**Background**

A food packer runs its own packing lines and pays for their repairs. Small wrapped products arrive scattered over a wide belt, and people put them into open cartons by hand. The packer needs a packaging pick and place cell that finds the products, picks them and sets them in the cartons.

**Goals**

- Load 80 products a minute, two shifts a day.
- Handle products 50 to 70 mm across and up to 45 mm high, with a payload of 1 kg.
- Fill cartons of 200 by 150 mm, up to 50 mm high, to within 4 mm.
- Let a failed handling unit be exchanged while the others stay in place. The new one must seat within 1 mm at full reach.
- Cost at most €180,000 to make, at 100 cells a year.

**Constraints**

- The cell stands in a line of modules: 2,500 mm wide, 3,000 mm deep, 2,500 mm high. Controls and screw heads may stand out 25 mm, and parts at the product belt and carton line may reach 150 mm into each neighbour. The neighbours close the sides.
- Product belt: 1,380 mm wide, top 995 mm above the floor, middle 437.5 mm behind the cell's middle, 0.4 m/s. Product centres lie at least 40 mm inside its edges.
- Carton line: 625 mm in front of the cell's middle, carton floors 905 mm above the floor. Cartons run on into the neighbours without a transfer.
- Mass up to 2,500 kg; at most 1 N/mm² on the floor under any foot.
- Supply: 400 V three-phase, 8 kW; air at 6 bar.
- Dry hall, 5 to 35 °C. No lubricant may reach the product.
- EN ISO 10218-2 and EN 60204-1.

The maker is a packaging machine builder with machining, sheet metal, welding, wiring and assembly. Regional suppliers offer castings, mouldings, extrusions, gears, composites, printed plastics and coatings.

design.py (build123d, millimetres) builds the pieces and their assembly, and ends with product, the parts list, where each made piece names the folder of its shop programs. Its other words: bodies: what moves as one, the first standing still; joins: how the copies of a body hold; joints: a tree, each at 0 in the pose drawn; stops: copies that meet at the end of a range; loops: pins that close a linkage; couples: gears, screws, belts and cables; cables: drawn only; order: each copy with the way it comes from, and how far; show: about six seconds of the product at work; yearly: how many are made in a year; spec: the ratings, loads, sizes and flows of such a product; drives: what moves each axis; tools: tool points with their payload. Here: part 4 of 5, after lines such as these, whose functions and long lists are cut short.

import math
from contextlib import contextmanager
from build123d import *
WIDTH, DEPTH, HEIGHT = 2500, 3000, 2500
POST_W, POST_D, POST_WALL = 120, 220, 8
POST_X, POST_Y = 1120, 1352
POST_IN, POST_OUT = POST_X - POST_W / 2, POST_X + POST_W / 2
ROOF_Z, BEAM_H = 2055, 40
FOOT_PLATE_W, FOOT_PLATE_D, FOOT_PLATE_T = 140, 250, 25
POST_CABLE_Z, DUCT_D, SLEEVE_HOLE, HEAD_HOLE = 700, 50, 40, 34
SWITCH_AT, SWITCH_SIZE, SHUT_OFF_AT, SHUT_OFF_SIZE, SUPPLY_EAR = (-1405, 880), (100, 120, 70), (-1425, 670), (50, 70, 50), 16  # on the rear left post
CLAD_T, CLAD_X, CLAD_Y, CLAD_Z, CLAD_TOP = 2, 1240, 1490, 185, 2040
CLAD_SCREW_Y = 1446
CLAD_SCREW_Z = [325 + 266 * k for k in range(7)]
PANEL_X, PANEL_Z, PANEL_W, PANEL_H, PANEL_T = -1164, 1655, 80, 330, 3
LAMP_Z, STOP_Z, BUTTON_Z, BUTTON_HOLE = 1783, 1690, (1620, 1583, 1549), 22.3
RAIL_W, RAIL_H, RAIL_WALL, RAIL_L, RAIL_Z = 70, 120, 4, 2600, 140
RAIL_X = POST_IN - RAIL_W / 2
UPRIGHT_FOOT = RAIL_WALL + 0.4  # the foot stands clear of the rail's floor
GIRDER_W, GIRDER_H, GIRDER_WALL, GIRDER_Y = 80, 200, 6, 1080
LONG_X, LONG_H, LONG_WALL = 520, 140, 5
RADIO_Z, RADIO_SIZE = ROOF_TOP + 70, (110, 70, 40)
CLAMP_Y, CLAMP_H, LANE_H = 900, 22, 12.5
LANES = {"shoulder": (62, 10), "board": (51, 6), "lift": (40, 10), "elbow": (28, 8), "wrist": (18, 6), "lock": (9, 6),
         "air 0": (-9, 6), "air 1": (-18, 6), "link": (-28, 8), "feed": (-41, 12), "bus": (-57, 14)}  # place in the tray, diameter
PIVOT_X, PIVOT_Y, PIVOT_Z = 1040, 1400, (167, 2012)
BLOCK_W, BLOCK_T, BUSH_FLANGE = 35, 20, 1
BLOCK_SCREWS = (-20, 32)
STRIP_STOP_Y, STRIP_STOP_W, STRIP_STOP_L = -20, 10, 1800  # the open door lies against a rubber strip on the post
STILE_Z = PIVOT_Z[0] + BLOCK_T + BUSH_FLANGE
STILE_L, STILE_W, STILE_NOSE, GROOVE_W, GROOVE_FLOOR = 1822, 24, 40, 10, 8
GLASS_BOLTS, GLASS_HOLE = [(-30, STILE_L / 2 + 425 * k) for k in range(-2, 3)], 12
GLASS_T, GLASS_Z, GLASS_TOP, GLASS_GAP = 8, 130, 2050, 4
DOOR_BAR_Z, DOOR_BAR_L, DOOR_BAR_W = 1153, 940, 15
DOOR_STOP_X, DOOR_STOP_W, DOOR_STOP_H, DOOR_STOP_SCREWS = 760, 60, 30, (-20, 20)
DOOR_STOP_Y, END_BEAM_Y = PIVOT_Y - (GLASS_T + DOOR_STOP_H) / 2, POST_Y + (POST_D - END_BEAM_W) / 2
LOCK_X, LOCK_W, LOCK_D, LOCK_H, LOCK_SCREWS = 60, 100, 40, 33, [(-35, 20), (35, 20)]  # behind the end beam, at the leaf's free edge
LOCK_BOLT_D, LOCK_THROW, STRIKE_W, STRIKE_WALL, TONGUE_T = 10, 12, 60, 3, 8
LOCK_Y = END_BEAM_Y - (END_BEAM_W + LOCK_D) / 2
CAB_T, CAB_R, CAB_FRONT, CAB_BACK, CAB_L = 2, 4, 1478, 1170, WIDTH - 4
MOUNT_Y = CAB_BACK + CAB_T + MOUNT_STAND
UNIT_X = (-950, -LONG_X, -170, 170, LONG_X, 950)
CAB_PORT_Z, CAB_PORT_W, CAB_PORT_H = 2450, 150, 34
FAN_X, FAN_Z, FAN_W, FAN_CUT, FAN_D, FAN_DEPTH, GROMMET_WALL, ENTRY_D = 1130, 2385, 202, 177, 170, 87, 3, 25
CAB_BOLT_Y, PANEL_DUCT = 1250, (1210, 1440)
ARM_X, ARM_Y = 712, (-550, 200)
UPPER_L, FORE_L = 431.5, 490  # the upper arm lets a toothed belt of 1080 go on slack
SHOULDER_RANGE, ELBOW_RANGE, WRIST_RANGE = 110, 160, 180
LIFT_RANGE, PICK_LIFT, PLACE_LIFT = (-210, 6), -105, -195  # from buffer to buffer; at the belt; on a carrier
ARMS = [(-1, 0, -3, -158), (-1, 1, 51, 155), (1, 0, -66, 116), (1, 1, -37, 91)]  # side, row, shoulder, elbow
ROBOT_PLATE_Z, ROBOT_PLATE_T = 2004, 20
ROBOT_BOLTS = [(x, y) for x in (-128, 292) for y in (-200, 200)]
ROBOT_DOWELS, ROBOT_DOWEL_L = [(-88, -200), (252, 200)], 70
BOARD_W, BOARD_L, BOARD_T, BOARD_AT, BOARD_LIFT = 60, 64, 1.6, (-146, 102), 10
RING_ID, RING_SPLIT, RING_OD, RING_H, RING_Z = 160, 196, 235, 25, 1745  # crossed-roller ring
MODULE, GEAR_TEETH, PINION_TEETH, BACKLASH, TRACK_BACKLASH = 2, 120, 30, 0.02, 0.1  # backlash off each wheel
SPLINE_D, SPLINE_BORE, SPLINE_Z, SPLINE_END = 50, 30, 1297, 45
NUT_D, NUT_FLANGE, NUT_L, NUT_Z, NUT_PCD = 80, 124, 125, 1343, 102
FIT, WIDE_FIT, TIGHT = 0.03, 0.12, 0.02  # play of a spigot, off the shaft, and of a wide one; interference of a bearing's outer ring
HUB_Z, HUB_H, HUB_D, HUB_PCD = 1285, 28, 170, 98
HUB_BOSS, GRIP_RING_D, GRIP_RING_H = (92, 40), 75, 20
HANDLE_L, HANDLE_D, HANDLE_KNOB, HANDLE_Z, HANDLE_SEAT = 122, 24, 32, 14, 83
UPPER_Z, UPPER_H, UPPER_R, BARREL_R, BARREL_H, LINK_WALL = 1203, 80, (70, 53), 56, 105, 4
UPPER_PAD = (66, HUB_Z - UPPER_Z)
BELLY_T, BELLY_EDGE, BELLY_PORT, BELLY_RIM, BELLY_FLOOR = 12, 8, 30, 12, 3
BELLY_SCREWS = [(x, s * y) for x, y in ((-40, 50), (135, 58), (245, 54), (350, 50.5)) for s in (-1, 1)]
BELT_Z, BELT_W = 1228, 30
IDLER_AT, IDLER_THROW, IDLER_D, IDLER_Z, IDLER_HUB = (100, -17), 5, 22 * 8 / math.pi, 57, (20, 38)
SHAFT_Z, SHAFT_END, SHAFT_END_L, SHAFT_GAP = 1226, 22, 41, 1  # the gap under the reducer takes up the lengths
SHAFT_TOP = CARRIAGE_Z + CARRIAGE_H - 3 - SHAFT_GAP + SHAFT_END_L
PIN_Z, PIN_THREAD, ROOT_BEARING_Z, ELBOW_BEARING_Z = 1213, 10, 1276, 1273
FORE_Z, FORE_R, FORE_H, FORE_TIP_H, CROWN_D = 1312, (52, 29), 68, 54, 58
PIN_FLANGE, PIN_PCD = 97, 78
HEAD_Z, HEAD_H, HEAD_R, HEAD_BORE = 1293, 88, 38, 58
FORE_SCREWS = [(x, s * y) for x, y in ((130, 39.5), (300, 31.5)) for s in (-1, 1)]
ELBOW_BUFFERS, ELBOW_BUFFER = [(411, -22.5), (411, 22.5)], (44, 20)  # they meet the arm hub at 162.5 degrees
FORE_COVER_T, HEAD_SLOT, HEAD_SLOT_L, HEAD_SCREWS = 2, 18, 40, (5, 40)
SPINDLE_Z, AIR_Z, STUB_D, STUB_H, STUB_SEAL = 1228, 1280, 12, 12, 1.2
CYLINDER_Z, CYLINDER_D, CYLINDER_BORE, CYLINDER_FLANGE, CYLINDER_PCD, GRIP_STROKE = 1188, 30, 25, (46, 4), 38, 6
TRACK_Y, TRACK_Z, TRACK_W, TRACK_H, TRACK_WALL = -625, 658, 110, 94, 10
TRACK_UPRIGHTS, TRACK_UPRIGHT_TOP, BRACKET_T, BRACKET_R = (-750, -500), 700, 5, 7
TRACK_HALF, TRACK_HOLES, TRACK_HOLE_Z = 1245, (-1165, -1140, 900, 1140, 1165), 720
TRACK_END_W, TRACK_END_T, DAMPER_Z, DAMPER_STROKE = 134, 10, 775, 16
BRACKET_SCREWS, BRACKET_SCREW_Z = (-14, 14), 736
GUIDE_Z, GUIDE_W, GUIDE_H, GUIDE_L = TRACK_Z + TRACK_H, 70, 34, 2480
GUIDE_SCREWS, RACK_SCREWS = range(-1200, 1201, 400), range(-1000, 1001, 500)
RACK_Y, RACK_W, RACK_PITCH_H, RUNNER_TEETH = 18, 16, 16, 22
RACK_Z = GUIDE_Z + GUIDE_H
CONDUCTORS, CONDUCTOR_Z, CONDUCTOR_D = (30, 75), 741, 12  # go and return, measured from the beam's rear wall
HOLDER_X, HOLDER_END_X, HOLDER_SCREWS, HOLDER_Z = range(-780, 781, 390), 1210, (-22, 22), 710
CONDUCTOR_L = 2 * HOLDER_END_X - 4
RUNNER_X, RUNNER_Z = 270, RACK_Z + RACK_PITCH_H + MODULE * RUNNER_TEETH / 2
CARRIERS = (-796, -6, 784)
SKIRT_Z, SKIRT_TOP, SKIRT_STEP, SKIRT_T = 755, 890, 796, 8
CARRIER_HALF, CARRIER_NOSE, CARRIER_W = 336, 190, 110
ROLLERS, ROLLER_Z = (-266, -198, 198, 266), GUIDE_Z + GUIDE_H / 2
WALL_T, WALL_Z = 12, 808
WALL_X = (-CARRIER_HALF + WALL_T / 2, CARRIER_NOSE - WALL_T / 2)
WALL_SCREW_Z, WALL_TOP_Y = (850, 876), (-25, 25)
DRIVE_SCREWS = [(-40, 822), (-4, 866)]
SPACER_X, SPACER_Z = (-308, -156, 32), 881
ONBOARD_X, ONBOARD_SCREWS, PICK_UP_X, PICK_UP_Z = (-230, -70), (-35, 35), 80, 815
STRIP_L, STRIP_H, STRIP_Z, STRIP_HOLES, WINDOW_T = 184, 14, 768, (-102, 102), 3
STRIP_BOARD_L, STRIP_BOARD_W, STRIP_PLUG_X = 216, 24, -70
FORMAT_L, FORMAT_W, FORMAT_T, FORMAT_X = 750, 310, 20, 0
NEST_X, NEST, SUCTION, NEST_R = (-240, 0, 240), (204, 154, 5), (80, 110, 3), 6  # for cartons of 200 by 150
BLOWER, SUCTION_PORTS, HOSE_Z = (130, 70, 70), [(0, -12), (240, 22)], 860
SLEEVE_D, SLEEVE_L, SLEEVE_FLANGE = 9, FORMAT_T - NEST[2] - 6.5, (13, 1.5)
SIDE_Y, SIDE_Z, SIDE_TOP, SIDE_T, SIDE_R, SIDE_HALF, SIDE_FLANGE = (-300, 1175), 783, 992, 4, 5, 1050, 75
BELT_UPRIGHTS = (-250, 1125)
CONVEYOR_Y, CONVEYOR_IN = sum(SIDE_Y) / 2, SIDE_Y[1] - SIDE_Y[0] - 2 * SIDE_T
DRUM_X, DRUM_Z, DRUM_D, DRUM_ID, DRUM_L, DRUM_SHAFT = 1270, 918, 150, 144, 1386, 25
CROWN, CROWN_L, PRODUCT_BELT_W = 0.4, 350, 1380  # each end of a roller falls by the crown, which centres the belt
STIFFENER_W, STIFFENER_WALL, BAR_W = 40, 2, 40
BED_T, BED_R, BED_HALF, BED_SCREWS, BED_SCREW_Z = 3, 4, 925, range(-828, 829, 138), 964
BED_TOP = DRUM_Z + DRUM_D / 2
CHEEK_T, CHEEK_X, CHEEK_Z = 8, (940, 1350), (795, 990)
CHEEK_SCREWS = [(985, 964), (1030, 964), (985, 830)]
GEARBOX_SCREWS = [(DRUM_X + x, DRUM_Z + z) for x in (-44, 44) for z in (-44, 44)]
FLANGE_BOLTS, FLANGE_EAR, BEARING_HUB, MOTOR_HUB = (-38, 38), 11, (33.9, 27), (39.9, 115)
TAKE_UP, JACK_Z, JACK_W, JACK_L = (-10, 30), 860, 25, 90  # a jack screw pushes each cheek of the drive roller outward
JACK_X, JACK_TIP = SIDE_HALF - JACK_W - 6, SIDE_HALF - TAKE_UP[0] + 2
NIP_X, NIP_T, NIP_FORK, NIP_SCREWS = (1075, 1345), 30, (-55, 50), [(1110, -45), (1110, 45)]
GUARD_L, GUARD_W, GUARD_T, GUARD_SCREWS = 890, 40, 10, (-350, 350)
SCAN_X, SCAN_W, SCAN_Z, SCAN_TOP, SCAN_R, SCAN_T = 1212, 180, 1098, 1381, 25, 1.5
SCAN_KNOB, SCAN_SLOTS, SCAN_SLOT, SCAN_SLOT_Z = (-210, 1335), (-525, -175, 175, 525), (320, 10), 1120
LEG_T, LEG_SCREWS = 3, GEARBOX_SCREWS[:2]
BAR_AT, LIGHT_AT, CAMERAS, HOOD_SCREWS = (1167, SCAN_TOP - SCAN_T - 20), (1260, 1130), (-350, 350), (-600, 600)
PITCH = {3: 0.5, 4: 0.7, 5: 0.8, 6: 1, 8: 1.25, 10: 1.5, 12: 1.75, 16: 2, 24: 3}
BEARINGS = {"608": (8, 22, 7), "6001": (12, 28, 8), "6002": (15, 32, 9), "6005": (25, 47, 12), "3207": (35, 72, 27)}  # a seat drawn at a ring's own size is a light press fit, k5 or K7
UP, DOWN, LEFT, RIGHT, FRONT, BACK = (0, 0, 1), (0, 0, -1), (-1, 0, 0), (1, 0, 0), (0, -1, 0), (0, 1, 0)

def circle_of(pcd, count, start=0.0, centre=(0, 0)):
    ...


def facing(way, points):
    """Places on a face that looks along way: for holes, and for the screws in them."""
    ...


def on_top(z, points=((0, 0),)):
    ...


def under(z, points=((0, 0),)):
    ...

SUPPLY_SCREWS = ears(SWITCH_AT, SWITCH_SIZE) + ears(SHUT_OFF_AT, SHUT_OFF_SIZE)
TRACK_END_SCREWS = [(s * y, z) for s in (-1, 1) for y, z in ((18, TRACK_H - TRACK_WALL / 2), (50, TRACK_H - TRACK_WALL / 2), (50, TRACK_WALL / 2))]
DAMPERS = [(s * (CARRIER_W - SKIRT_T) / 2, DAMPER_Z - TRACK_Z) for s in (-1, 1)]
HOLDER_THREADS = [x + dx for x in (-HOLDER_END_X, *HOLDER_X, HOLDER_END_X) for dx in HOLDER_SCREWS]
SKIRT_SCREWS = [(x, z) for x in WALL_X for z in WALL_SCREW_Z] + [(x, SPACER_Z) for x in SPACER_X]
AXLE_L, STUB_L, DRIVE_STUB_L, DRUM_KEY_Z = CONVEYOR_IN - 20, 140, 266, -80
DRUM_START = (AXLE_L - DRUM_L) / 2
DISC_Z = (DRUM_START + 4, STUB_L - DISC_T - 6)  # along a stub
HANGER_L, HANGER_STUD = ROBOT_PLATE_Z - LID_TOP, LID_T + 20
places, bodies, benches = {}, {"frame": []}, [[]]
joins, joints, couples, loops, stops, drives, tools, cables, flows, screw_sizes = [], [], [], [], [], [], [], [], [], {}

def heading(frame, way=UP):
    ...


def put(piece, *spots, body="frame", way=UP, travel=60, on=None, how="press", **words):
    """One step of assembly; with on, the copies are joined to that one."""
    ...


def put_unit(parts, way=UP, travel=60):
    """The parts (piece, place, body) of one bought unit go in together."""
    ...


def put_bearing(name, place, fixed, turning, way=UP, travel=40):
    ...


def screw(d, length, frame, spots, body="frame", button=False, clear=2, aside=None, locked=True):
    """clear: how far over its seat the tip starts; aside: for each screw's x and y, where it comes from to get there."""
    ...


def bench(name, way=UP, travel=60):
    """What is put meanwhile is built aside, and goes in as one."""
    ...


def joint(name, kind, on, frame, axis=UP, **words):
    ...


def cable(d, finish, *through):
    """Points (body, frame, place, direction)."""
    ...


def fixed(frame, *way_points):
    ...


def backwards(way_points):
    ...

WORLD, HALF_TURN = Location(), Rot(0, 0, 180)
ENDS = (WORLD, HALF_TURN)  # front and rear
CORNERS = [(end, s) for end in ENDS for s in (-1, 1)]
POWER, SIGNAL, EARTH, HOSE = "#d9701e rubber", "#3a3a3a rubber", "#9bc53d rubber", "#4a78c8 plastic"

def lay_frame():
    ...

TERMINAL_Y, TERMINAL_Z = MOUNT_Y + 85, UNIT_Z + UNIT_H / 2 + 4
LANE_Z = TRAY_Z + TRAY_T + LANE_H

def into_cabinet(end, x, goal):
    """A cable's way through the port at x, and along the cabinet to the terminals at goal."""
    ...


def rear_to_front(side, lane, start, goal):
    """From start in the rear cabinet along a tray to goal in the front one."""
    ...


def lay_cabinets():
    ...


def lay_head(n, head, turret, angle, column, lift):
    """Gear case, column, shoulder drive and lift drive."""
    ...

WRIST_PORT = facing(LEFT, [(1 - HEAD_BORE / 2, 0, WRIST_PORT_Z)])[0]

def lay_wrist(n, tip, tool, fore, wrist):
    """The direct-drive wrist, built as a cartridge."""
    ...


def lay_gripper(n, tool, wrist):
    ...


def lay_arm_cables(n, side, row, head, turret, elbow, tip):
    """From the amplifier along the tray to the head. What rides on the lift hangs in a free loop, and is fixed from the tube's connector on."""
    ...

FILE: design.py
def lay_arm(n, beams, side, row, shoulder_angle, elbow_angle):
    column, lift, fore, wrist, shaft = f"column {n}", f"lift {n}", f"forearm {n}", f"wrist {n}", f"inner shaft {n}"
    head = Pos(side * ARM_X, ARM_Y[row]) * Rot(0, 0, 90 + 90 * side)
    turret = head * Rot(0, 0, shoulder_angle)
    elbow = turret * Pos(UPPER_L, 0) * Rot(0, 0, elbow_angle)
    tip = elbow * Pos(FORE_L, 0)
    tool = Pos(tip.position)
    # The ranges are an arm's own. The work areas overlap, and safely monitored zones keep the arms apart and inside the glass
    joint(f"shoulder {n}", "hinge", "frame", head * Pos(0, 0, RING_Z), moves=column, range=[-SHOULDER_RANGE - shoulder_angle, SHOULDER_RANGE - shoulder_angle])
    joint(lift, "slide", column, head * Pos(0, 0, NUT_Z), range=list(LIFT_RANGE))
    joint(f"elbow {n}", "hinge", lift, elbow * Pos(0, 0, ELBOW_BEARING_Z), moves=fore, range=[-ELBOW_RANGE - elbow_angle, ELBOW_RANGE - elbow_angle])
    joint(wrist, "hinge", fore, tool * Pos(0, 0, HEAD_Z), range=[-WRIST_RANGE, WRIST_RANGE])
    for x, y in ROBOT_DOWELS:
        put("Robot dowel", head * Pos(x, y, ROBOT_PLATE_Z), way=DOWN, travel=25, on=beams[2 * row + (side * y < 0)])
    with bench(f"drive unit {n}", DOWN, 300):
        spline, spline_nut, reducer = lay_head(n, head, turret, shoulder_angle, column, lift)
    screw(12, 80, head, under(ROBOT_PLATE_Z, ROBOT_BOLTS))
    with bench(f"arm hub {n}", DOWN, 100):
        hub = put("Arm hub", turret * Pos(0, 0, HUB_Z), body=lift)
        buffer = put("Upper lift buffer", turret * Pos(0, 0, HUB_Z + HUB_BOSS[1]), body=lift, on=hub, how="glue")
        if n == 1:
            put("Teach handle", turret * facing(LEFT, [(-HANDLE_SEAT, 0, HUB_Z + HANDLE_Z)])[0], body=lift, way=heading(turret, LEFT), travel=25)
    # The locking assembly slides in, and its own screws spread it against hub and spline; tightened to 60% for the light hub, it holds 900 N m
    lock = put("Locking assembly", turret * Pos(0, 0, SPLINE_Z), body=lift, way=DOWN, travel=90, on=hub)
    with bench(f"inner shaft {n}", DOWN, SHAFT_TOP - HUB_Z + 10):
        rod = put("Inner shaft", turret * Pos(0, 0, SHAFT_Z), body=shaft, on=reducer, how="glue")  # retaining compound takes the play out of the key
        put("Key 6x6x36", turret * Pos(SHAFT_END / 2 - 3.5, 0, SHAFT_TOP - SHAFT_END_L / 2), body=shaft, way=heading(turret, RIGHT), travel=10, on=rod)
    with bench(f"upper arm {n}", DOWN, 70):
        upper = put("Upper arm", turret * Pos(0, 0, UPPER_Z), body=lift)
        root = put_bearing("6005", turret * Pos(0, 0, ROOT_BEARING_Z), lift, shaft)
        knuckle = put_bearing("3207", elbow * Pos(0, 0, ELBOW_BEARING_Z), lift, fore)
        put("Circlip 72", turret * Pos(UPPER_L, 0, ELBOW_BEARING_Z + BEARINGS["3207"][2]), body=lift, travel=10, on=upper, how="snap")
    screw(8, 30, turret, under(UPPER_Z + UPPER_PAD[0], circle_of(HUB_PCD, 4, 45)), lift)
    put("Key 8x7x32", turret * Pos(8.5, 0, SHAFT_Z + 22), body=shaft, way=heading(turret, RIGHT), travel=10, on=rod)
    driver = put("Drive pulley", turret * Pos(0, 0, SHAFT_Z - 1), body=shaft, way=DOWN, travel=80)
    put("End washer", turret * Pos(0, 0, SHAFT_Z - 4), body=shaft, way=DOWN, travel=30)
    screw(8, 20, turret, under(SHAFT_Z - 4), shaft)
    with bench(f"forearm {n}", travel=100):
        put("Forearm", elbow * Pos(0, 0, FORE_Z), body=fore)
        pin = put("Elbow pin", elbow * Pos(0, 0, PIN_Z), body=fore, way=DOWN, travel=20)
        screw(5, 12, elbow, under(FORE_Z + 6.5, circle_of(PIN_PCD, 4, 45)), fore)
        with bench(f"wrist {n}", travel=170):
            lay_wrist(n, tip, tool, fore, wrist)
        heads = facing(RIGHT, [((HEAD_BORE - 0.1) / 2 + 8, 0, FORE_Z + z) for z in HEAD_SCREWS])
        put("Set screw M6x8, thread lock", *[tip * p for p in heads], body=fore, way=heading(tip, RIGHT), travel=12)
        put("Wrist plug", tip * WRIST_PORT, body=fore, path=[heading(tip, (-8, 0, 0)), [0, 0, -60]])
        put("Air fitting", tip * facing(LEFT, [(-19, 0, AIR_Z)])[0], body=fore, way=heading(tip, LEFT), travel=8)
        put("Forearm cover", elbow * Pos(0, 0, FORE_Z), body=fore, way=DOWN, travel=10)
        screw(4, 10, elbow, under(FORE_Z - FORE_COVER_T, FORE_SCREWS), fore, button=True)
        put("Elbow buffer, thread lock", *[elbow * p for p in under(FORE_Z - FORE_COVER_T, ELBOW_BUFFERS)], body=fore, way=DOWN, travel=25)
    put("Key 10x8x32", elbow * Pos(12.5, 0, PIN_Z + PIN_THREAD + 23), body=fore, way=heading(elbow, RIGHT), travel=10, on=pin)
    belt = put("Elbow belt", turret * Pos(0, 0, BELT_Z), body=lift, way=DOWN, travel=70)
    driven = put("Elbow pulley", elbow * Pos(0, 0, PIN_Z + PIN_THREAD), body=fore, way=DOWN, travel=80)
    put("Elbow lock nut", elbow * Pos(0, 0, PIN_Z + PIN_THREAD - 9), body=fore, way=DOWN, travel=25)
    put("Tension pulley", turret * under(UPPER_Z + IDLER_Z, [IDLER_AT])[0], body=lift, way=DOWN, travel=75)
    screw(8, 50, turret, under(UPPER_Z + IDLER_Z - IDLER_HUB[1], [IDLER_AT]), lift)
    cover = put("Belly cover", turret * Pos(0, 0, UPPER_Z), body=lift, way=DOWN, travel=20)
    screw(4, 16, turret, under(UPPER_Z - BELLY_T + 4.5, BELLY_SCREWS), lift)
    for x, piece in zip((0, UPPER_L), ("Axis cap", "Axis cap") if side < 0 else ("Drain plug", "Blanking plug")):
        put(piece, turret * Pos(x, 0, UPPER_Z - BELLY_T), body=lift, way=DOWN, travel=10, on=cover, how="press" if side < 0 else "snap")
    lay_gripper(n, tool, wrist)
    joins.extend([[lock, spline, "press"], [root[0], upper, "press"], [root[1], rod, "press"], [knuckle[0], upper, "press"], [knuckle[1], pin, "press"]])
    couples.append({"follows": shaft, "drive": f"elbow {n}", "between": [driver, driven], "belt": belt})
    stops.append({"joint": lift, "at": LIFT_RANGE[1], "between": [buffer, spline_nut]})
    lay_arm_cables(n, side, row, head, turret, elbow, tip)


def lay_uprights():
    for piece, rows in (("Track upright", TRACK_UPRIGHTS), ("Belt upright", BELT_UPRIGHTS)):
        spots = [(s * RAIL_X, y) for s in (-1, 1) for y in rows]
        put(piece, *on_top(RAIL_Z + UPRIGHT_FOOT, spots), travel=RAIL_H + 5)
        screw(12, 25, WORLD, under(RAIL_Z, spots))

def lay_conveyor():
    sides = [Pos(0, CONVEYOR_Y) * end * Pos(0, SIDE_Y[0] - CONVEYOR_Y) for end in ENDS]
    for side, k in zip(sides, (-1, 1)):
        with bench(f"side frame {len(places.get('Side frame', [])) + 1}", travel=30):
            frame = put("Side frame", side * Pos(0, 0, SIDE_Z))
            put("Jack block", side * facing(FRONT, [(k * (JACK_X + JACK_W / 2), 0, JACK_Z)])[0], way=heading(side, FRONT), on=frame, how="weld")
    screw(12, 25, WORLD, on_top(SIDE_Z + SIDE_T, [(s * RAIL_X, y) for s in (-1, 1) for y in BELT_UPRIGHTS]))
    tubes = []
    def cheek_frame(k, inward):
        return Pos(k * DRUM_X, SIDE_T + CHEEK_T / 2 + inward, DRUM_Z) * Rot(0, 0, 90 - 90 * k) * Rot(90, 0, 0)
    def lock(hub, length, body):
        put("Set screw M5x8, thread lock", hub * facing(LEFT, [((FIT - DRUM_SHAFT) / 2 - 8, 0, length - 5)])[0], body=body, way=heading(hub, LEFT), travel=12)
    for s, body in ((-1, "drive roller"), (1, "idle roller")):
        axle = facing(BACK, [(s * DRUM_X, CONVEYOR_Y - AXLE_L / 2, DRUM_Z)])[0]
        stubs, shafts = (axle, axle * Pos(0, 0, AXLE_L) * Rot(180, 0, 0)), []
        joint(body, "hinge", "frame", axle, DOWN)
        with bench(body, (s, 0, 0), 120):
            tubes.append(put("Roller tube", axle * Pos(0, 0, DRUM_START), body=body))
            for k, stub in enumerate(stubs):
                with bench(f"{body} stub {k + 1}", heading(stub, DOWN), STUB_L):
                    shafts.append(put("Drive shaft" if k and s < 0 else "Idle shaft", stub, body=body))
                    discs = put("Roller disc", *[stub * Pos(0, 0, z) for z in DISC_Z], body=body, way=heading(stub), travel=STUB_L, on=shafts[-1], how="weld")
                joins.extend([disc, tubes[-1], "weld"] for disc in discs)  # TIG: a seam round the outer disc, plug welds on the inner one
            for side, k in zip(sides, (s, -s)):
                out, seat_face = heading(side, FRONT), side * facing(BACK, [(k * DRUM_X, SIDE_T + CHEEK_T, DRUM_Z)])[0]
                with bench(f"cheek {len(places.get('Roller cheek', [])) + 1}", out, 160):
                    cheek = put("Roller cheek", side * cheek_frame(k, 0))
                    if s < 0:
                        put("Jack pad", side * facing(FRONT, [(k * (JACK_TIP + JACK_W / 2), SIDE_T, JACK_Z)])[0], way=out, on=cheek, how="weld")
                    put_unit([("Flange bearing housing", seat_face, "frame"), ("Flange bearing ring", seat_face, body)], heading(seat_face))
                    screw(8, 30, side, facing(FRONT, [(k * DRUM_X, SIDE_T, DRUM_Z + z) for z in FLANGE_BOLTS]), button=True, locked=False)
                    put("Nylon-insert nut M8", *[seat_face * p for p in on_top(FLANGE_EAR, [(0, y) for y in FLANGE_BOLTS])], way=heading(seat_face), travel=20)
                lock(seat_face, BEARING_HUB[1], body)
                guard = side * Plane((k * DRUM_X, SIDE_T + CHEEK_T, DRUM_Z), x_dir=(k, 0, 0), z_dir=BACK).location
                put("Nip guard", guard, way=(-s, 0, 0), travel=NIP_X[1] - NIP_X[0])
                screw(6, 30, guard, on_top(NIP_T - 6.5, [(x - DRUM_X, y) for x, y in NIP_SCREWS]), clear=10)
        if s < 0:
            put("Key 8x7x50", stubs[1] * Pos(8.5, 0, DRUM_KEY_Z), body=body, way=RIGHT, travel=10, on=shafts[1])
            flange = Plane((-DRUM_X, SIDE_Y[1] - SIDE_T, DRUM_Z), x_dir=LEFT, z_dir=BACK).location
            hub = facing(BACK, [flange.position])[0]
            by = put_unit([("Belt gearmotor case", flange, "frame"), ("Belt gearmotor hollow shaft", hub, body)], BACK, 125)
            screw(8, 18, flange, on_top(10, [(x - DRUM_X, z - DRUM_Z) for x, z in GEARBOX_SCREWS]), clear=100)
            lock(hub, MOTOR_HUB[1], body)
            drives.append({"joint": body, "by": by, "rated": 45, "peak": 90, "speed": 380})
    guide_y = SIDE_Y[0] + SIDE_T + 20
    with bench("belt bed"):
        bed = put("Belt bed", Pos(0, CONVEYOR_Y, BED_TOP))
        for s in (-1, 1):
            nuts = facing((0, -s, 0), [(x, CONVEYOR_Y + s * (CONVEYOR_IN / 2 - BED_T), BED_SCREW_Z) for x in BED_SCREWS])
            put("Clinch nut M6", *nuts, way=(0, -s, 0), travel=5, on=bed)
        put("Clinch nut M5", *under(BED_TOP - BED_T, [(x, guide_y) for x in GUARD_SCREWS]), way=DOWN, travel=5, on=bed)
        put("Bed stiffener", *[Pos(x, CONVEYOR_Y, BED_TOP - BED_T - STIFFENER_W / 2) for x in (-690, 0, 690)], way=DOWN, on=bed, how="weld")
    for side, k in zip(sides, (-1, 1)):
        put("Nut plate", *[side * cheek_frame(s, CHEEK_T) for s in (-1, 1)])
        screw(8, 20, side, facing(FRONT, [(s * x, 0, z) for s in (-1, 1) for x, z in CHEEK_SCREWS]), button=True)
        inward = heading(side, (-k, 0, 0))
        with bench(f"jack {len(places.get('Jack screw', [])) + 1}", inward, 50):
            for piece, x in (("Jack screw", JACK_TIP - JACK_L), ("Jack nut", JACK_X)):
                put(piece, side * facing((-k, 0, 0), [(k * x, -JACK_W / 2, JACK_Z)])[0], way=heading(side, (k, 0, 0)))
        screw(6, 12, side, facing(FRONT, [(x, 0, BED_SCREW_Z) for x in BED_SCREWS]), button=True)
    belt = put("Product belt", Pos(-DRUM_X, CONVEYOR_Y + PRODUCT_BELT_W / 2, DRUM_Z) * Rot(90, 0, 0), in_place="threaded")  # a strip that is drawn round the rollers and then spliced
    couples.append({"follows": "idle roller", "drive": "drive roller", "between": tubes[::-1], "belt": belt})
    put("Edge guide", Pos(0, guide_y - 8, BED_TOP), travel=20)
    screw(5, 10, WORLD, on_top(BED_TOP + GUARD_T - 5.5, [(x, guide_y) for x in GUARD_SCREWS]))
    scanner_ends = [(SIDE_Y[0] + SIDE_T - LEG_T, FRONT), (SIDE_Y[1] - SIDE_T + LEG_T, BACK)]
    for y, out in scanner_ends:
        put("Scanner leg", Pos(SCAN_X, y - out[1] * LEG_T / 2, SCAN_Z) * Rot(90, 0, 0), way=out, travel=20)
        screw(8, 12, WORLD, facing(out, [(x, y, z) for x, z in LEG_SCREWS]), button=True)
    put("Scanner light bar", Pos(LIGHT_AT[0], CONVEYOR_Y, LIGHT_AT[1]), way=RIGHT, travel=80)
    bar = Pos(BAR_AT[0], CONVEYOR_Y, BAR_AT[1])
    with bench("camera bar"):
        put("Camera bar", bar)
        put("Line camera", *[bar * Pos(BAR_W / 2, y) for y in CAMERAS], way=RIGHT)
        screw(5, 50, bar, facing(LEFT, [(-BAR_W / 2, y + dy, 0) for y in CAMERAS for dy in (-15, 15)]))
    for y, out in scanner_ends:
        screw(8, 16, WORLD, facing(out, [(x, y, z) for x, z in (BAR_AT, LIGHT_AT)]), button=True)
    with bench("scanner hood", travel=300):
        hood = put("Scanner hood", Pos(SCAN_X, CONVEYOR_Y, SCAN_Z))
        put("Clinch nut M6", facing(RIGHT, [(SCAN_X - SCAN_W / 2 + SCAN_T, *SCAN_KNOB)])[0], way=RIGHT, travel=5, on=hood)
        put("Hood knob", facing(LEFT, [(SCAN_X - SCAN_W / 2, *SCAN_KNOB)])[0], way=LEFT, travel=12)
    screw(5, 10, WORLD, on_top(SCAN_TOP, [(BAR_AT[0], CONVEYOR_Y + y) for y in HOOD_SCREWS]), button=True)


def lay_carrier(n, x, rack):
    body, runner, car, units = f"carrier {n}", f"carrier pinion {n}", Pos(x, TRACK_Y), []
    inside, reach = CARRIER_W / 2 - SKIRT_T, TRACK_HALF - DAMPER_STROKE - CARRIER_HALF
    # The range is the whole rail, as if the other carriers were away; the controller keeps them apart
    joint(body, "slide", "frame", car * Pos(0, 0, ROLLER_Z), RIGHT, range=[-reach - x, reach - x])
    with bench(body, RIGHT, WIDTH / 2 + CARRIER_HALF - x):
        put("Rear skirt", car * facing(FRONT, [(0, inside, SKIRT_Z)])[0], body=body)
        put("Track roller", *[car * p for p in facing(FRONT, [(r, inside, ROLLER_Z) for r in ROLLERS])], body=body, way=FRONT, travel=12)
        put("Carrier wall", *[car * Pos(w, 0, WALL_Z) for w in WALL_X], body=body, way=FRONT)
        for at, piece in zip(ONBOARD_X, ("Vacuum blower", "Carrier controller")):
            units.append(put(piece, car * facing(BACK, [(at, inside, WALL_SCREW_Z[0])])[0], body=body, way=FRONT))
        put("Suction gasket", car * Pos(ONBOARD_X[0], 0, WALL_SCREW_Z[0] + BLOWER[2] / 2), body=body, travel=10, on=units[0], how="glue")
        put("Skirt spacer", *[car * p for p in facing(FRONT, [(at, inside, SPACER_Z) for at in SPACER_X])], body=body, way=FRONT)
        spots = SKIRT_SCREWS + [(at + dx, WALL_SCREW_Z[0]) for at in ONBOARD_X for dx in ONBOARD_SCREWS]
        screw(5, 16, car, facing(BACK, [(at, CARRIER_W / 2, z) for at, z in spots]), body, button=True)
        put("Inductive pick-up", car * facing(FRONT, [(PICK_UP_X, CARRIER_W / 2, PICK_UP_Z)])[0], body=body, way=BACK)
        screw(5, 16, car, facing(FRONT, [(PICK_UP_X + dx, inside, PICK_UP_Z) for dx in ONBOARD_SCREWS]), body, button=True)
        with bench(f"front skirt {n}", FRONT):
            skirt = put("Front skirt", car * facing(FRONT, [(0, -CARRIER_W / 2, SKIRT_Z)])[0], body=body)
            put("Light window", car * facing(FRONT, [(0, -CARRIER_W / 2, STRIP_Z)])[0], body=body, way=FRONT, travel=10, on=skirt, how="glue")
            put("Light strip board", car * facing(FRONT, [(0, BOARD_T - inside, STRIP_Z)])[0], body=body, way=BACK, travel=10)
            screw(3, 8, car, facing(BACK, [(h, BOARD_T - inside, STRIP_Z) for h in STRIP_HOLES]), body)
            put("Track roller", *[car * p for p in facing(BACK, [(r, -inside, ROLLER_Z) for r in ROLLERS])], body=body, way=BACK, travel=12)
        screw(5, 16, car, facing(FRONT, [(at, -CARRIER_W / 2, z) for at, z in SKIRT_SCREWS]), body, button=True)
    degrees_a_mm = 360 / (math.pi * MODULE * RUNNER_TEETH)
    axle = car * Pos(RUNNER_X, 0, RUNNER_Z)
    spin = axle * Rot(0, (x + RUNNER_X) * degrees_a_mm, 0) * Plane((0, 0, 0), x_dir=DOWN, z_dir=BACK).location
    with bench(f"carrier drive {n}", travel=100):
        by = put_unit([("Carrier gearmotor case", axle, body), ("Carrier gearmotor shaft", spin, runner)])
        pinion = put("Carrier pinion", spin * Pos(0, 0, RACK_Y - RACK_W / 2), body=runner, way=BACK, travel=25)
        put("Small end washer", spin * Pos(0, 0, RACK_Y + RACK_W / 2), body=runner, way=BACK, travel=10)
        screw(5, 16, spin, on_top(RACK_Y + RACK_W / 2 + 2), runner, button=True)
    screw(5, 20, car, facing(RIGHT, [(CARRIER_NOSE + 10, y, z) for y, z in DRIVE_SCREWS]), body)
    with bench(f"format plate {n}"):
        put("Format plate", car * Pos(FORMAT_X, 0, SKIRT_TOP), body=body)
        put("Air fitting", *[car * p for p in under(SKIRT_TOP, SUCTION_PORTS)], body=body, way=DOWN, travel=8)
    spots = [(w, y) for w in WALL_X for y in WALL_TOP_Y]
    put("Compression sleeve", *[car * p for p in on_top(SKIRT_TOP, spots)], body=body, travel=20)
    screw(6, 18, car, on_top(SKIRT_TOP + SLEEVE_L, spots), body, clear=FORMAT_T)
    joint(runner, "hinge", body, axle, BACK)
    couples.append({"follows": runner, "drive": body, "ratio": degrees_a_mm, "between": [pinion, rack]})
    drives.append({"joint": body, "by": by, "rated": 150, "peak": 450, "speed": 2300, "brake": True})
    for d, *way_points in ((8, ((ONBOARD_X[1] + 60, 20, 838), RIGHT), ((PICK_UP_X - 30, 8, 825), RIGHT), ((PICK_UP_X, 38, PICK_UP_Z), BACK), ((PICK_UP_X, CARRIER_W / 2, PICK_UP_Z), BACK)),
                           (5, ((ONBOARD_X[1] - 60, 20, 838), LEFT), ((ONBOARD_X[0] + 65, 20, 838), LEFT)),
                           (6, ((ONBOARD_X[1] + 45, 7, 850), FRONT), ((20, -38, 850), RIGHT), ((140, -38, 850), RIGHT), ((172, 20, 838), RIGHT), ((CARRIER_NOSE + 10, 20, 838), RIGHT)),
                           (3, ((ONBOARD_X[1], 7, 830), FRONT), ((STRIP_PLUG_X, -42, 805), DOWN), ((STRIP_PLUG_X, -42.5, STRIP_Z + 8), DOWN))):
        cable(d, SIGNAL, *[(body, car, p, way) for p, way in way_points])
    for (at, y), lane in zip(SUCTION_PORTS, (-12, -4)):
        way_points = [((at, y, SKIRT_TOP - 14), DOWN), ((at - 16, y, HOSE_Z), LEFT)] + [((at - 80, y, HOSE_Z), LEFT), ((20, lane, HOSE_Z), LEFT)] * (y != lane)
        cable(4, HOSE, *[(body, car, p, way) for p, way in way_points], (body, car, (ONBOARD_X[0] + BLOWER[0] / 2, lane, HOSE_Z), LEFT))


def lay_track():
    for k, y in zip((1, -1), TRACK_UPRIGHTS):
        put("Track bracket", *[Pos(s * RAIL_X, y, TRACK_UPRIGHT_TOP) * Rot(0, 0, 90 - 90 * k) for s in (-1, 1)])
    screw(12, 25, WORLD, on_top(TRACK_UPRIGHT_TOP + BRACKET_T, [(s * RAIL_X, y) for s in (-1, 1) for y in TRACK_UPRIGHTS]))
    track = Pos(0, TRACK_Y)
    put("Track beam", track * Pos(0, 0, TRACK_Z), travel=100)
    for k in (-1, 1):
        screw(6, 16, track, facing((0, k, 0), [(s * RAIL_X + x, k * (TRACK_W / 2 + BRACKET_T), BRACKET_SCREW_Z) for s in (-1, 1) for x in BRACKET_SCREWS]))
    with bench("guide rail"):
        put("Guide rail", track * Pos(0, 0, GUIDE_Z))
        rack = put("Rack", track * Pos(0, RACK_Y, RACK_Z))
        screw(5, 35, track, under(GUIDE_Z + 5.5, [(x, RACK_Y - 3) for x in RACK_SCREWS]))
    screw(6, 40, track, on_top(RACK_Z - 6.5, [(x, 0) for x in GUIDE_SCREWS]), clear=30)
    wall = track * Pos(0, TRACK_W / 2)
    put("Conductor holder", *[wall * Pos(x, 0, HOLDER_Z) for x in HOLDER_X], way=BACK)
    put("Induction conductor", *[wall * p for p in facing(RIGHT, [(-CONDUCTOR_L / 2, y, CONDUCTOR_Z) for y in CONDUCTORS])], way=RIGHT, travel=CONDUCTOR_L)
    for s, piece in ((-1, "Conductor feed terminal"), (1, "Conductor end bridge")):
        put(piece, wall * Pos(s * HOLDER_END_X, 0, HOLDER_Z), way=(s, 0, 0), travel=20)
    screw(5, 16, wall, facing(BACK, [(x, 6, HOLDER_Z) for x in HOLDER_THREADS]))
    for n, x in enumerate(CARRIERS, 1):
        lay_carrier(n, x, rack)
    for end in ENDS:  # they close the track; a rail that runs on into the next module in their place has yet to be worked out
        face = track * end * Plane((TRACK_HALF, 0, TRACK_Z), x_dir=BACK, z_dir=RIGHT).location
        put("Track end", face, way=heading(face), travel=20)
        screw(5, 25, face, on_top(TRACK_END_T, TRACK_END_SCREWS))
        put("Shock absorber", *[face * p for p in on_top(0, DAMPERS)], way=heading(face), travel=30)
        put("Absorber nut", *[face * p for p in on_top(TRACK_END_T, DAMPERS)], way=heading(face), travel=80)


def lay_guards(posts):
    """Front and rear doors; the modules to the left and right close the sides. A lock that is energised draws its bolt, and its own ejector pushes the leaf ajar."""
    for s, piece in ((-1, "Cladding left"), (1, "Cladding right")):
        with bench(piece.lower(), FRONT, 160):
            put(piece, Pos(s * POST_X, -POST_Y, CLAD_Z))
            if s < 0:
                put("Button panel", facing(FRONT, [(PANEL_X, -CLAD_Y, PANEL_Z)])[0], way=FRONT)
                for device, z in zip(("Status lamp", "Stop button", "Reset button", "Push button", "Push button"), (LAMP_Z, STOP_Z, *BUTTON_Z)):
                    put(device, facing(FRONT, [(PANEL_X, -CLAD_Y - PANEL_T, z)])[0], way=FRONT, travel=30)
                    put("Ring nut", facing(BACK, [(PANEL_X, CLAD_T - CLAD_Y, z)])[0], way=BACK, travel=20)
        screw(6, 10, WORLD, facing((-s, 0, 0), [(s * (POST_IN - CLAD_T), -CLAD_SCREW_Y, z) for z in CLAD_SCREW_Z]), button=True)
    for k, (end, s) in enumerate(CORNERS, 1):
        door, axis = f"door {k}", end * Pos(s * PIVOT_X, -PIVOT_Y)
        leaf, out = axis * Rot(0, 0, 90 - 90 * s) * Pos(0, 0, STILE_Z), heading(end, (-s, 0, 0))
        def pivot(z, flange_z, up):
            with bench(f"pivot {k} at {z}", DOWN if up else out, 25):
                holder = put("Pivot block", axis * Pos(0, 0, z + BLOCK_T / 2) * Rot(0, 90 - 90 * s, 0))
                put("Pivot bush", axis * (on_top if up else under)(flange_z)[0], way=UP if up else DOWN, travel=25, on=holder)
            screw(6, 45, axis, facing((-s, 0, 0), [(s * (POST_IN - PIVOT_X - BLOCK_W), y, z + BLOCK_T / 2) for y in BLOCK_SCREWS]))
        strip = put("Door stop strip", axis * Pos(s * (POST_IN - PIVOT_X + STILE_W / 2) / 2, STRIP_STOP_Y, STILE_Z + 10), way=out, travel=10, on=posts[k - 1], how="glue")
        pivot(PIVOT_Z[1], PIVOT_Z[1], False)
        x, bolt = s * LOCK_X, f"door bolt {k}"
        latch, rest = end * Pos(x, -LOCK_Y, ROOF_Z), end * Pos(s * DOOR_STOP_X, -DOOR_STOP_Y, ROOF_Z)
        lock = put_unit([("Door lock case", latch, "frame"), ("Door lock bolt", latch, bolt)], heading(end, BACK), 30)
        screw(5, 45, latch, facing(BACK, [(dx, LOCK_D / 2, z) for dx, z in LOCK_SCREWS]))
        stop = put("Door stop", rest, way=DOWN, travel=20)
        screw(4, 35, rest, under(-DOOR_STOP_H, [(dx, 0) for dx in DOOR_STOP_SCREWS]))
        with bench(door, DOWN, 25):
            inner = leaf if s > 0 else leaf * Pos(0, 0, STILE_L) * Rot(180, 0, 0)  # the screws' heads lie inside the guard
            stile = put("Door stile", inner, body=door)
            with bench(f"glass {k}", out, STILE_NOSE):
                glass = put("Door glass", leaf, body=door, on=stile, how="glue")  # it hangs on the sleeves, and is bedded in silicone
                put("Glass sleeve", *[inner * p for p in facing(BACK, [(dx, 0.1 - GROOVE_W / 2, z) for dx, z in GLASS_BOLTS])], body=door, way=heading(end, BACK), travel=12)
            screw(6, 25, inner, facing(BACK, [(dx, STILE_W / 2, z) for dx, z in GLASS_BOLTS]), door)
            put("Door pivot pin", leaf * Pos(0, 0, -20), body=door, way=DOWN, travel=25, on=stile)
            put("Door pivot pin", leaf * Pos(0, 0, STILE_L - 20), body=door, travel=25, on=stile)
            strike = put("Door strike", end * Pos(x, -PIVOT_Y, GLASS_TOP), body=door, travel=35, on=glass, how="glue")
            if end is HALF_TURN:
                put("Door bar", end * Pos(s * (50 + DOOR_BAR_L / 2), -PIVOT_Y - (GLASS_T + DOOR_BAR_W) / 2, DOOR_BAR_Z), body=door, way=BACK, on=glass, how="glue")
        pivot(PIVOT_Z[0], PIVOT_Z[0] + BLOCK_T, True)
        joint(bolt, "slide", "frame", latch, range=[0, LOCK_THROW])
        joint(door, "hinge", "frame", axis * Pos(0, 0, STILE_Z), (0, 0, s), range=[0, 90], after={bolt: LOCK_THROW}, holds_by=[strike, lock[1]])
        drives.append({"joint": bolt, "by": lock, "rated": 10, "peak": 15, "speed": 100})
        stops.extend([{"joint": door, "at": 0, "between": [glass, stop]}, {"joint": door, "at": 90, "between": [stile, strip]}])
        # Every lock is wired to the safety controller in the front cabinet
        lead, terminal = fixed(end, ((x, -LOCK_Y, ROOF_Z + LOCK_H), UP), ((x, -LOCK_Y, TERMINAL_Z), UP)), UNIT_X[3] - 48 + 7 * k
        if end is WORLD:
            cable(6, SIGNAL, *lead, *fixed(end, ((x + 40, 15 - LOCK_Y, TERMINAL_Z + 50), RIGHT), ((terminal, -TERMINAL_Y, TERMINAL_Z), DOWN)))
        else:
            cable(6, SIGNAL, *lead, *rear_to_front(-s, "lock", x, terminal)[1:])


def lay_supply():
    """Mains and air, the links between the cabinet units, and what runs inside the posts."""
    for piece, (y, z) in (("Main switch", SWITCH_AT), ("Air shut-off unit", SHUT_OFF_AT)):
        put(piece, HALF_TURN * facing(RIGHT, [(POST_OUT, y, z)])[0], way=LEFT, travel=20)
    screw(5, 12, HALF_TURN, facing(RIGHT, [(POST_OUT + 3, y, z) for y, z in SUPPLY_SCREWS]))
    def link(end, a, b, d, finish):
        cable(d, finish, *fixed(end, ((a + 20, -TERMINAL_Y, TERMINAL_Z), UP), ((a + 70, -TERMINAL_Y, 2430), RIGHT), ((b - 70, -TERMINAL_Y, 2430), RIGHT), ((b - 20, -TERMINAL_Y, TERMINAL_Z), DOWN)))
    def into_post(end, s, dx=0, dy=0):
        x, y = s * POST_X + dx, dy - POST_Y
        return fixed(end, ((x - s * 90, y + 30, CAB_PORT_Z + 10), (3 * s, -1, 0)), ((x, y, TERMINAL_Z - 5), DOWN), ((x, y, ROOF_Z - 150), DOWN))
    def from_unit(end, s, x):
        way_points = ((x - s * 30, -TERMINAL_Y, TERMINAL_Z), UP), ((x + s * 60, -TERMINAL_Y - 8, CAB_PORT_Z + 10), (s, 0, 0))
        return fixed(end, *way_points[:1 if abs(x) == UNIT_X[-1] else 2])
    def out_of_post(end, s, dx=0):
        x, wall = s * POST_X + dx, POST_D / 2 - POST_Y
        return fixed(end, ((x, -POST_Y, POST_CABLE_Z + 90), DOWN), ((x, wall - 20, POST_CABLE_Z), BACK), ((x, wall + 15, POST_CABLE_Z), BACK))
    neighbours = list(zip(UNIT_X, UNIT_X[1:]))
    mains = [(UNIT_X[0], UNIT_X[-1]), (UNIT_X[2], UNIT_X[-1])]  # to the power supply and the supply module
    for end, pairs, d in ((WORLD, neighbours, 8), (HALF_TURN, neighbours[:-1] + mains, 12)):
        for a, b in pairs:
            link(end, a + 55 * (abs(a) == LONG_X), b - 55 * (abs(b) == LONG_X), d, SIGNAL)
    # Mains and air come from below to the supply post, and rise inside it
    air_line = rear_to_front(-1, "feed", UNIT_X[-1], UNIT_X[-1] + 20)[2:]
    for d, finish, (y, z), size, aside, offset, onward in ((18, SIGNAL, SWITCH_AT, SWITCH_SIZE, 30, (-9, 0), backwards(from_unit(HALF_TURN, 1, UNIT_X[-1]))),
                                                           (12, HOSE, SHUT_OFF_AT, SHUT_OFF_SIZE, 0, (8, -7), air_line)):
        cable(d, finish, *fixed(HALF_TURN, *[((POST_OUT + size[2] / 2, y + aside, z - size[1] / 2 - drop), UP) for drop in (60, 0)]))
        gland = POST_OUT - POST_WALL - 4
        cable(d, finish, *fixed(HALF_TURN, ((gland, y, z), LEFT), ((gland - 3.5 * d, y, z + 3.5 * d), UP), ((gland - 3.5 * d, y, 1100), UP)), *backwards(into_post(HALF_TURN, 1, *offset)), *onward)
    # From the rear cabinet to the front one: DC bus, field bus, 24 V, and the safety controller's line to the rear drives
    bus, thick = LANES["bus"]
    for x, d in ((-LONG_X - bus, thick), (LONG_X + bus, 10)):
        cable(d, SIGNAL, *fixed(WORLD, *[((x, s * y, z), way) for s, rows in ((1, 1), (-1, -1)) for y, z, way in
              [(TERMINAL_Y, TERMINAL_Z, (0, 0, s)), (MOUNT_Y + 15, CAB_PORT_Z, FRONT), (CAB_BACK - 15, CAB_PORT_Z, FRONT), (CLAMP_Y + 30, LANE_Z, FRONT)][::rows]]))
    cable(12, SIGNAL, *rear_to_front(1, "feed", UNIT_X[0], UNIT_X[3] + 38))
    cable(8, SIGNAL, *rear_to_front(-1, "link", UNIT_X[3], UNIT_X[3] + 10))
    cable(10, POWER, *from_unit(HALF_TURN, 1, UNIT_X[3]), *into_post(HALF_TURN, 1, 8, 7), *out_of_post(HALF_TURN, 1), *fixed(WORLD, ((-1166, 1170, POST_CABLE_Z), LEFT), ((-1212, 1219, POST_CABLE_Z), BACK)))
    # The scanner: 24 V from the power supply, and a data and trigger line from the motion and vision controller
    window, camera_z = SCAN_Z - 31, BAR_AT[1] - 15
    data = backwards(rear_to_front(1, "link", UNIT_X[0], UNIT_X[2])[2:])
    for dx, source in ((4.5, from_unit(HALF_TURN, -1, UNIT_X[0])), (-4.5, data)):
        x = SCAN_X - dx
        cable(8, SIGNAL, *source, *into_post(HALF_TURN, -1, dx), *out_of_post(HALF_TURN, -1, dx), *fixed(WORLD, ((x - 47, 1190, 740), (1, 0, 1)), ((x, 1215, window - 45), UP),
              ((x, SIDE_Y[1], window), FRONT), ((x, 1080, 1200), UP), ((x, 950, camera_z), FRONT), ((x, CONVEYOR_Y + CAMERAS[1] + 30, camera_z), FRONT)))
        cable(8, SIGNAL, *fixed(WORLD, *[((x, CONVEYOR_Y + y, camera_z), FRONT) for y in (CAMERAS[1] - 30, CAMERAS[0] + 30)]))
    cable(6, SIGNAL, *fixed(WORLD, ((SCAN_X + 25, CONVEYOR_Y + CAMERAS[0] - 30, camera_z), FRONT), ((LIGHT_AT[0], -60, LIGHT_AT[1] + 15), DOWN)))
    # The track: a feeder of two 10 mm2 litz cores, and the radio station's line
    feed_y, low = TRACK_Y + (TRACK_W + sum(CONDUCTORS)) / 2, TRACK_Z - 50
    cable(16, POWER, *from_unit(WORLD, -1, UNIT_X[0]), *into_post(WORLD, -1), *out_of_post(WORLD, -1),
          *fixed(WORLD, ((-HOLDER_END_X, -900, low), BACK), ((-HOLDER_END_X, feed_y - 80, low), BACK), ((-HOLDER_END_X, feed_y, HOLDER_Z - 10), UP)))
    radio_y = (GIRDER_W + RADIO_SIZE[2]) / 2 - GIRDER_Y
    cable(6, SIGNAL, *fixed(WORLD, ((-RADIO_SIZE[0] / 2, radio_y, RADIO_Z), LEFT), ((-300, radio_y, 2300), UP), ((-LONG_X, -1090, CAB_PORT_Z), FRONT)), *into_cabinet(WORLD, -LONG_X, UNIT_X[2] - 35))
    for end, unit_x in zip(ENDS, (UNIT_X[2], UNIT_X[0])):  # 24 V for the fans
        cable(4, SIGNAL, *fixed(end, ((unit_x - 25, -TERMINAL_Y + 10, TERMINAL_Z), UP), ((unit_x - 65, -TERMINAL_Y - 8, 2410), LEFT), ((70 - FAN_X, -TERMINAL_Y - 8, 2410), LEFT),
                                ((40 - FAN_X, -CAB_BACK - FAN_DEPTH, 2410), BACK)))
    devices = (LAMP_Z, STOP_Z, *BUTTON_Z)
    for upper, lower in zip(devices, devices[1:]):
        cable(5, SIGNAL, *fixed(WORLD, ((PANEL_X - 11, 15 - CLAD_Y, upper - 2), LEFT), ((PANEL_X - 27, 15 - CLAD_Y, (upper + lower) / 2), DOWN), ((PANEL_X - 11, 15 - CLAD_Y, lower + 2), RIGHT)))
    duct = (-PANEL_DUCT[0], -PANEL_DUCT[1])
    cable(8, SIGNAL, *fixed(WORLD, ((PANEL_X - 11, 12 - CLAD_Y, STOP_Z), LEFT), ((duct[0], 14 - CLAD_Y, STOP_Z + 40), UP), ((*duct, 1950), UP), ((*duct, 2130), UP), ((-1100, -1440, 2440), RIGHT),
          ((50, -1400, 2470), RIGHT), ((UNIT_X[3], -TERMINAL_Y, TERMINAL_Z), DOWN)))


def posed(n, shoulder, elbow):
    """Joint values for angles of arm n, which count from the line into the cell and from the stretched arm."""
    return {f"shoulder {n}": round(shoulder - ARMS[n - 1][2], 1), f"elbow {n}": round(elbow - ARMS[n - 1][3], 1)}


def reach(n, x, y):
    """Brings the gripper of arm n over x, y. A front arm works with its elbow toward the doors, clear of the products on the belt."""
    side, row, _, elbow = ARMS[n - 1]
    along, across = -side * (x - side * ARM_X), -side * (y - ARM_Y[row])
    bend = math.copysign(math.acos((along ** 2 + across ** 2 - UPPER_L ** 2 - FORE_L ** 2) / (2 * UPPER_L * FORE_L)), elbow if row else -side)
    swing = math.atan2(across, along) - math.atan2(FORE_L * math.sin(bend), UPPER_L + FORE_L * math.cos(bend))
    return posed(n, math.degrees(swing), math.degrees(bend))


def pick_and_place():
    """The front arms unfold, and load two cartons on the middle carrier from the belt; the rear arms regroup what lies at its far side."""
    show, arms, clock = [], [(n, side, row) for n, (side, row, _, _) in enumerate(ARMS, 1)], 0
    unfolding = [(-30, -60), (-52, 0), (-75, 60), (-70, 110)]  # of the left arm; the right one mirrors it
    def step(seconds, move):
        nonlocal clock
        clock += seconds
        show.append({"move": move | {"drive roller": round(150 * clock)}, "seconds": seconds})
    def each(axis, *by_row):
        return {f"{axis} {n}": by_row[row % len(by_row)] for n, _, row in arms}
    def over(front, rear):
        """front: a place for each side; rear: one that is mirrored."""
        return {axis: value for n, side, row in arms for axis, value in reach(n, *((side * rear[0], rear[1]) if row else front[side > 0])).items()}
    def front_arms(shoulder, elbow):
        return {axis: value for n, side, row in arms if not row for axis, value in posed(n, -side * shoulder, -side * elbow).items()}
    def carriers(x):
        return {f"carrier {n}": x for n in range(1, len(CARRIERS) + 1)}
    for angles, seconds in zip(unfolding, (0.5, 0.25, 0.25, 0.2)):
        step(seconds, front_arms(*angles))
    for pick, far, near, turn, index, place in (((230, -130), (250, 800), (150, 480), 90, 90, -45), ((200, -170), (380, 900), (130, 600), -60, -90, 45)):
        belt, cartons = [(s * pick[0], pick[1]) for s in (-1, 1)], [(CARRIERS[1] + index + x + place, TRACK_Y) for x in NEST_X[::2]]
        for spots, depths, wrist, grip, more in (((belt, far), (PICK_LIFT,), turn, GRIP_STROKE, carriers(index)), ((cartons, near), (PLACE_LIFT, PICK_LIFT), 0, 0, {})):
            step(0.45, over(*spots) | each("wrist", wrist) | more)
            step(0.25, each("lift", *depths))
            step(0.1, each("grip", grip))
            step(0.25, each("lift", 0))
    for angles, seconds in zip(unfolding[-2::-1], (0.3, 0.25, 0.25)):
        step(seconds, front_arms(*angles))
    step(0.5, each("shoulder", 0) | each("elbow", 0) | carriers(0))
    return show


corner_posts, cross_beams = lay_frame()
lay_cabinets()
for number, arm in enumerate(ARMS, 1):
    lay_arm(number, cross_beams, *arm)
lay_uprights()
lay_track()
lay_conveyor()
lay_guards(corner_posts)
lay_supply()

# ---- Materials, finishes and bought units
S235, SHEET, STAINLESS, TURNED, GEAR_STEEL = "mild steel S235", "steel DC01", "stainless steel 304", "stainless steel 303", "alloy steel 42CrMo4"
AL, AL_SHEET, PROFILE, CAST, POM = "aluminium 6061-T6", "aluminium 5052-H32", "aluminium 6063-T6", "aluminium A356", "acetal (POM)"
DARK, LIGHT, SILVER, BLACK = "#302b3d paint", "#e8e7e3 paint", "#9fa5b4 paint", "#262625 paint"
STEEL, ANODISED, BLUE, MOTOR, UNIT = "stainless steel", "#262625 anodised aluminium", "#2d5fae plastic", "#1c1c1c paint", "#c4c6c8 paint"
SHOULDER_MOTOR = "AC servo motor 400 V 1.5 kW 4.9 N m 3000 rpm, rotor inertia 7 kg cm2, with safety-rated absolute encoder and spring-applied 24 V brake 9 N m"
LIFT_MOTOR = "AC servo motor 400 V 750 W 2.4 N m 5000 rpm, rotor inertia 1.5 kg cm2, with safety-rated absolute encoder and spring-applied 24 V brake 4 N m"
ELBOW_MOTOR = "AC servo motor 400 V 750 W 2.4 N m 5000 rpm, rotor inertia 3 kg cm2, with safety-rated absolute encoder and spring-applied 24 V brake 3 N m"
WRIST_MOTOR = "frameless torque motor 54x100, 100 W 2 N m"
WRIST_ENCODER = "absolute hollow-shaft encoder 40x15"
SHOULDER_REDUCER, ELBOW_REDUCER = "planetary reducer size 90, 10:1, backlash 3 arcmin", "planetary reducer size 80, 20:1, backlash 3 arcmin, hollow output"
CROSSED_ROLLER = "crossed-roller bearing 160x235x25 with mounting holes"
BALL_SPLINE, BALL_SCREW = "hollow ball spline 50 with flanged nut and wipers", "ball screw 16x32 with flanged nut"
SCREW_SUPPORT, FLANGE_BEARING = "fixed support bearing FK10 with lock nut", "stainless two-bolt flange bearing SBLF205, sealed"
AIR_CYLINDER = "single-acting air cylinder with front flange, bore 25, stroke 6, 6 bar, spring extended"
CARRIER_MOTOR = "right-angle servo gearmotor 48 V 400 W, 3:1, with absolute encoder and spring-applied brake 2 N m"
GUARD_LOCK = "coded solenoid bolt guard lock 24 V 8 W, spring locked, holds 2500 N, with ejector and escape knob"
BELT_MOTOR = "hollow-bore servo gearmotor 400 V 370 W, 45:1, with encoder"


def made(folder, material, finish, **words):
    return {"folder": folder, "material": material, "finish": finish, **words}


def bought(name, finish=None, grams=None, **words):
    return {word: value for word, value in {"bought": name, "finish": finish, "grams": grams, **words}.items() if value}


def thread(d, start, end, male=False, pitch=None):
    return {"male": male, "d": d, "pitch": pitch or PITCH[d], "from": list(start), "to": list(end)}


def reducer_threads(size, flange):
    return ([thread(6, (x, y, 0), (x, y, 15)) for x, y in circle_of(size[3], 4, 45) if size[3] < size[0]]
            + [thread(flange[3], (x, y, size[1]), (x, y, size[1] - 15)) for x, y in circle_of(flange[2], 4, 45)])


def hub_thread(d, length):
    return [thread(5, (-d / 2, 0, length - 5), (-DRUM_SHAFT / 2, 0, length - 5))]


def copies(name, piece):
    return [place * piece for place in places[name]]


PANEL_THREAD = [thread(22, (0, 0, 0), (0, 0, -22), True, 1.5)]


PIECES = {
    "Foot plate": made("foot_plate", S235, LIGHT, threads=[thread(24, (0, 0, 0), (0, 0, FOOT_PLATE_T))]),
    "Post left": made("post_left", S235, LIGHT),
    "Post right": made("post_right", S235, LIGHT),
    "Supply post": made("supply_post", S235, LIGHT),
    "Knee": made("knee", S235, LIGHT),
    "Head plate": made("head_plate", S235, LIGHT),
    "Side beam": made("side_beam", S235, LIGHT),
    "End beam": made("end_beam", S235, LIGHT),
    "Girder": made("girder", S235, LIGHT),
    "Ceiling beam": made("ceiling_beam", S235, LIGHT),
    "Cross beam": made("cross_beam", S235, LIGHT),
    "Side rail": made("side_rail", STAINLESS, STEEL),
    "Track upright": made("track_upright", STAINLESS, STEEL),
    "Belt upright": made("belt_upright", STAINLESS, STEEL),
    "Ceiling rail": made("ceiling_rail", PROFILE, "aluminium"),
    "Cable tray": made("cable_tray", STAINLESS, STEEL),
    "Cladding left": made("cladding_left", SHEET, DARK),
    "Cladding right": made("cladding_right", SHEET, DARK),
    "Button panel": made("button_panel", AL_SHEET, "#2b2b2e paint"),
    "Cabinet body": made("cabinet_body", SHEET, LIGHT),
    "Cabinet end": made("cabinet_end", SHEET, DARK),
    "Cabinet flap": made("cabinet_flap", SHEET, DARK),
    "Mounting plate": made("mounting_plate", SHEET, LIGHT),
    "Pivot block": made("pivot_block", AL, "aluminium"),
    "Door stile": made("door_stile", PROFILE, "aluminium"),
    "Door bar": made("door_bar", PROFILE, "aluminium"),
    "Track beam": made("track_beam", PROFILE, SILVER),
    "Track bracket": made("track_bracket", STAINLESS, STEEL),
    "Track end": made("track_end", AL_SHEET, SILVER),
    "Rack": made("rack", "steel C45", "steel"),
    "Front skirt": made("front_skirt", AL, SILVER),
    "Rear skirt": made("rear_skirt", AL, SILVER),
    "Carrier wall": made("carrier_wall", AL, SILVER),
    "Format plate": made("format_plate", POM, "#f1f0ea plastic"),
    "Light window": made("light_window", "acrylic", "#35e04a plastic"),
    "Light strip board": made("light_strip_board", "FR4", "green"),
    "Carrier pinion": made("carrier_pinion", GEAR_STEEL, "steel"),
    "Side frame": made("side_frame", STAINLESS, STEEL),
    "Roller cheek": made("roller_cheek", STAINLESS, STEEL),
    "Belt bed": made("belt_bed", STAINLESS, STEEL),

    "Bed stiffener": made("bed_stiffener", STAINLESS, STEEL),
    "Roller tube": made("roller_tube", STAINLESS, STEEL),
    "Roller disc": made("roller_disc", STAINLESS, STEEL),
    "Idle shaft": made("idle_shaft", STAINLESS, STEEL),
    "Drive shaft": made("drive_shaft", STAINLESS, STEEL),
    "Jack block": made("jack_block", STAINLESS, STEEL),
    "Jack pad": made("jack_pad", STAINLESS, STEEL),
    "Nut plate": made("nut_plate", STAINLESS, STEEL),
    "Nip guard": made("nip_guard", POM, "white plastic"),
    "Scanner hood": made("scanner_hood", STAINLESS, STEEL),
    "Scanner leg": made("scanner_leg", STAINLESS, STEEL),
    "Edge guide": made("edge_guide", POM, "white plastic"),
    "Camera bar": made("camera_bar", AL, "aluminium"),
    "Drive housing": made("drive_housing", CAST, SILVER),
    "Housing lid": made("housing_lid", AL, SILVER),
    "Hanger post": made("hanger_post", TURNED, STEEL, threads=[thread(12, (0, 0, -4), (0, 0, -HANGER_STUD), male=True)]),
    "Outer hanger post": made("outer_hanger_post", TURNED, BLACK, threads=[thread(12, (0, 0, -4), (0, 0, -HANGER_STUD), male=True)]),
    "Robot plate": made("robot_plate", AL, "aluminium"),
    "Plate spacer": made("plate_spacer", TURNED, STEEL),
    "Terminal box": made("terminal_box", PROFILE, SILVER),
    "Terminal lid": made("terminal_lid", AL_SHEET, SILVER),
    "Head board": made("head_board", "FR4", "green"),
    "Ring gear": made("ring_gear", GEAR_STEEL, "steel"),
    "Pinion": made("pinion", GEAR_STEEL, "steel"),
    "Column": made("column", AL, "#aab0c0 aluminium"),
    "Column base": made("column_base", AL, ANODISED),
    "Lift carriage": made("lift_carriage", AL, "aluminium"),
    "Wrist tube": made("wrist_tube", STAINLESS, STEEL),
    "Elbow tube": made("elbow_tube", STAINLESS, STEEL),
    "Column riser": made("column_riser", AL, ANODISED),
    "Column cap": made("column_cap", AL, ANODISED),
    "Motor stool": made("motor_stool", AL, ANODISED),
    "Reference collar": made("reference_collar", POM, "#2b2b2b plastic"),
    "Inner shaft": made("inner_shaft", GEAR_STEEL, "steel"),
    "Arm hub": made("arm_hub", AL, ANODISED),
    "Teach handle": made("teach_handle", AL, BLACK, threads=[thread(12, (0, 0, -4), (0, 0, -20), male=True)]),
    "Upper arm": made("upper_arm", CAST, BLACK),
    "Belly cover": made("belly_cover", AL, BLACK),
    "Axis cap": made("axis_cap", AL, "aluminium"),
    "Elbow pin": made("elbow_pin", GEAR_STEEL, "steel", threads=[thread(30, (0, 0, 0), (0, 0, PIN_THREAD), True, 1.5)]),
    "Forearm": made("forearm", CAST, BLACK),
    "Forearm cover": made("forearm_cover", AL_SHEET, BLACK),
    "Wrist housing": made("wrist_housing", AL, "aluminium"),
    "Wrist cap": made("wrist_cap", AL, "aluminium"),
    "Swivel ring": made("swivel_ring", AL, "aluminium"),
    "Wrist spindle": made("wrist_spindle", TURNED, STEEL),
    "Gripper hub": made("gripper_hub", "PA12", BLUE),
    "Gripper finger": made("gripper_finger", "PA12", BLUE),
    "Gripper spool": made("gripper_spool", TURNED, STEEL),
    "Levelling foot": bought("levelling foot 155, M24", "#e9e7e2 plastic", 2200, threads=[thread(24, (0, 0, 200), (0, 0, 70), male=True)]),
    "Foot lock nut": bought("ISO4035 M24"),
    "Ring nut": bought("ring nut M22x1.5 for panel devices", "black plastic", 2, threads=[thread(22, (0, 0, 0), (0, 0, 5), pitch=1.5)]),
    "Terminal block": bought("plug-in terminal block, 8 poles, 400 V 10 A", "#8b8d88 plastic", 45),
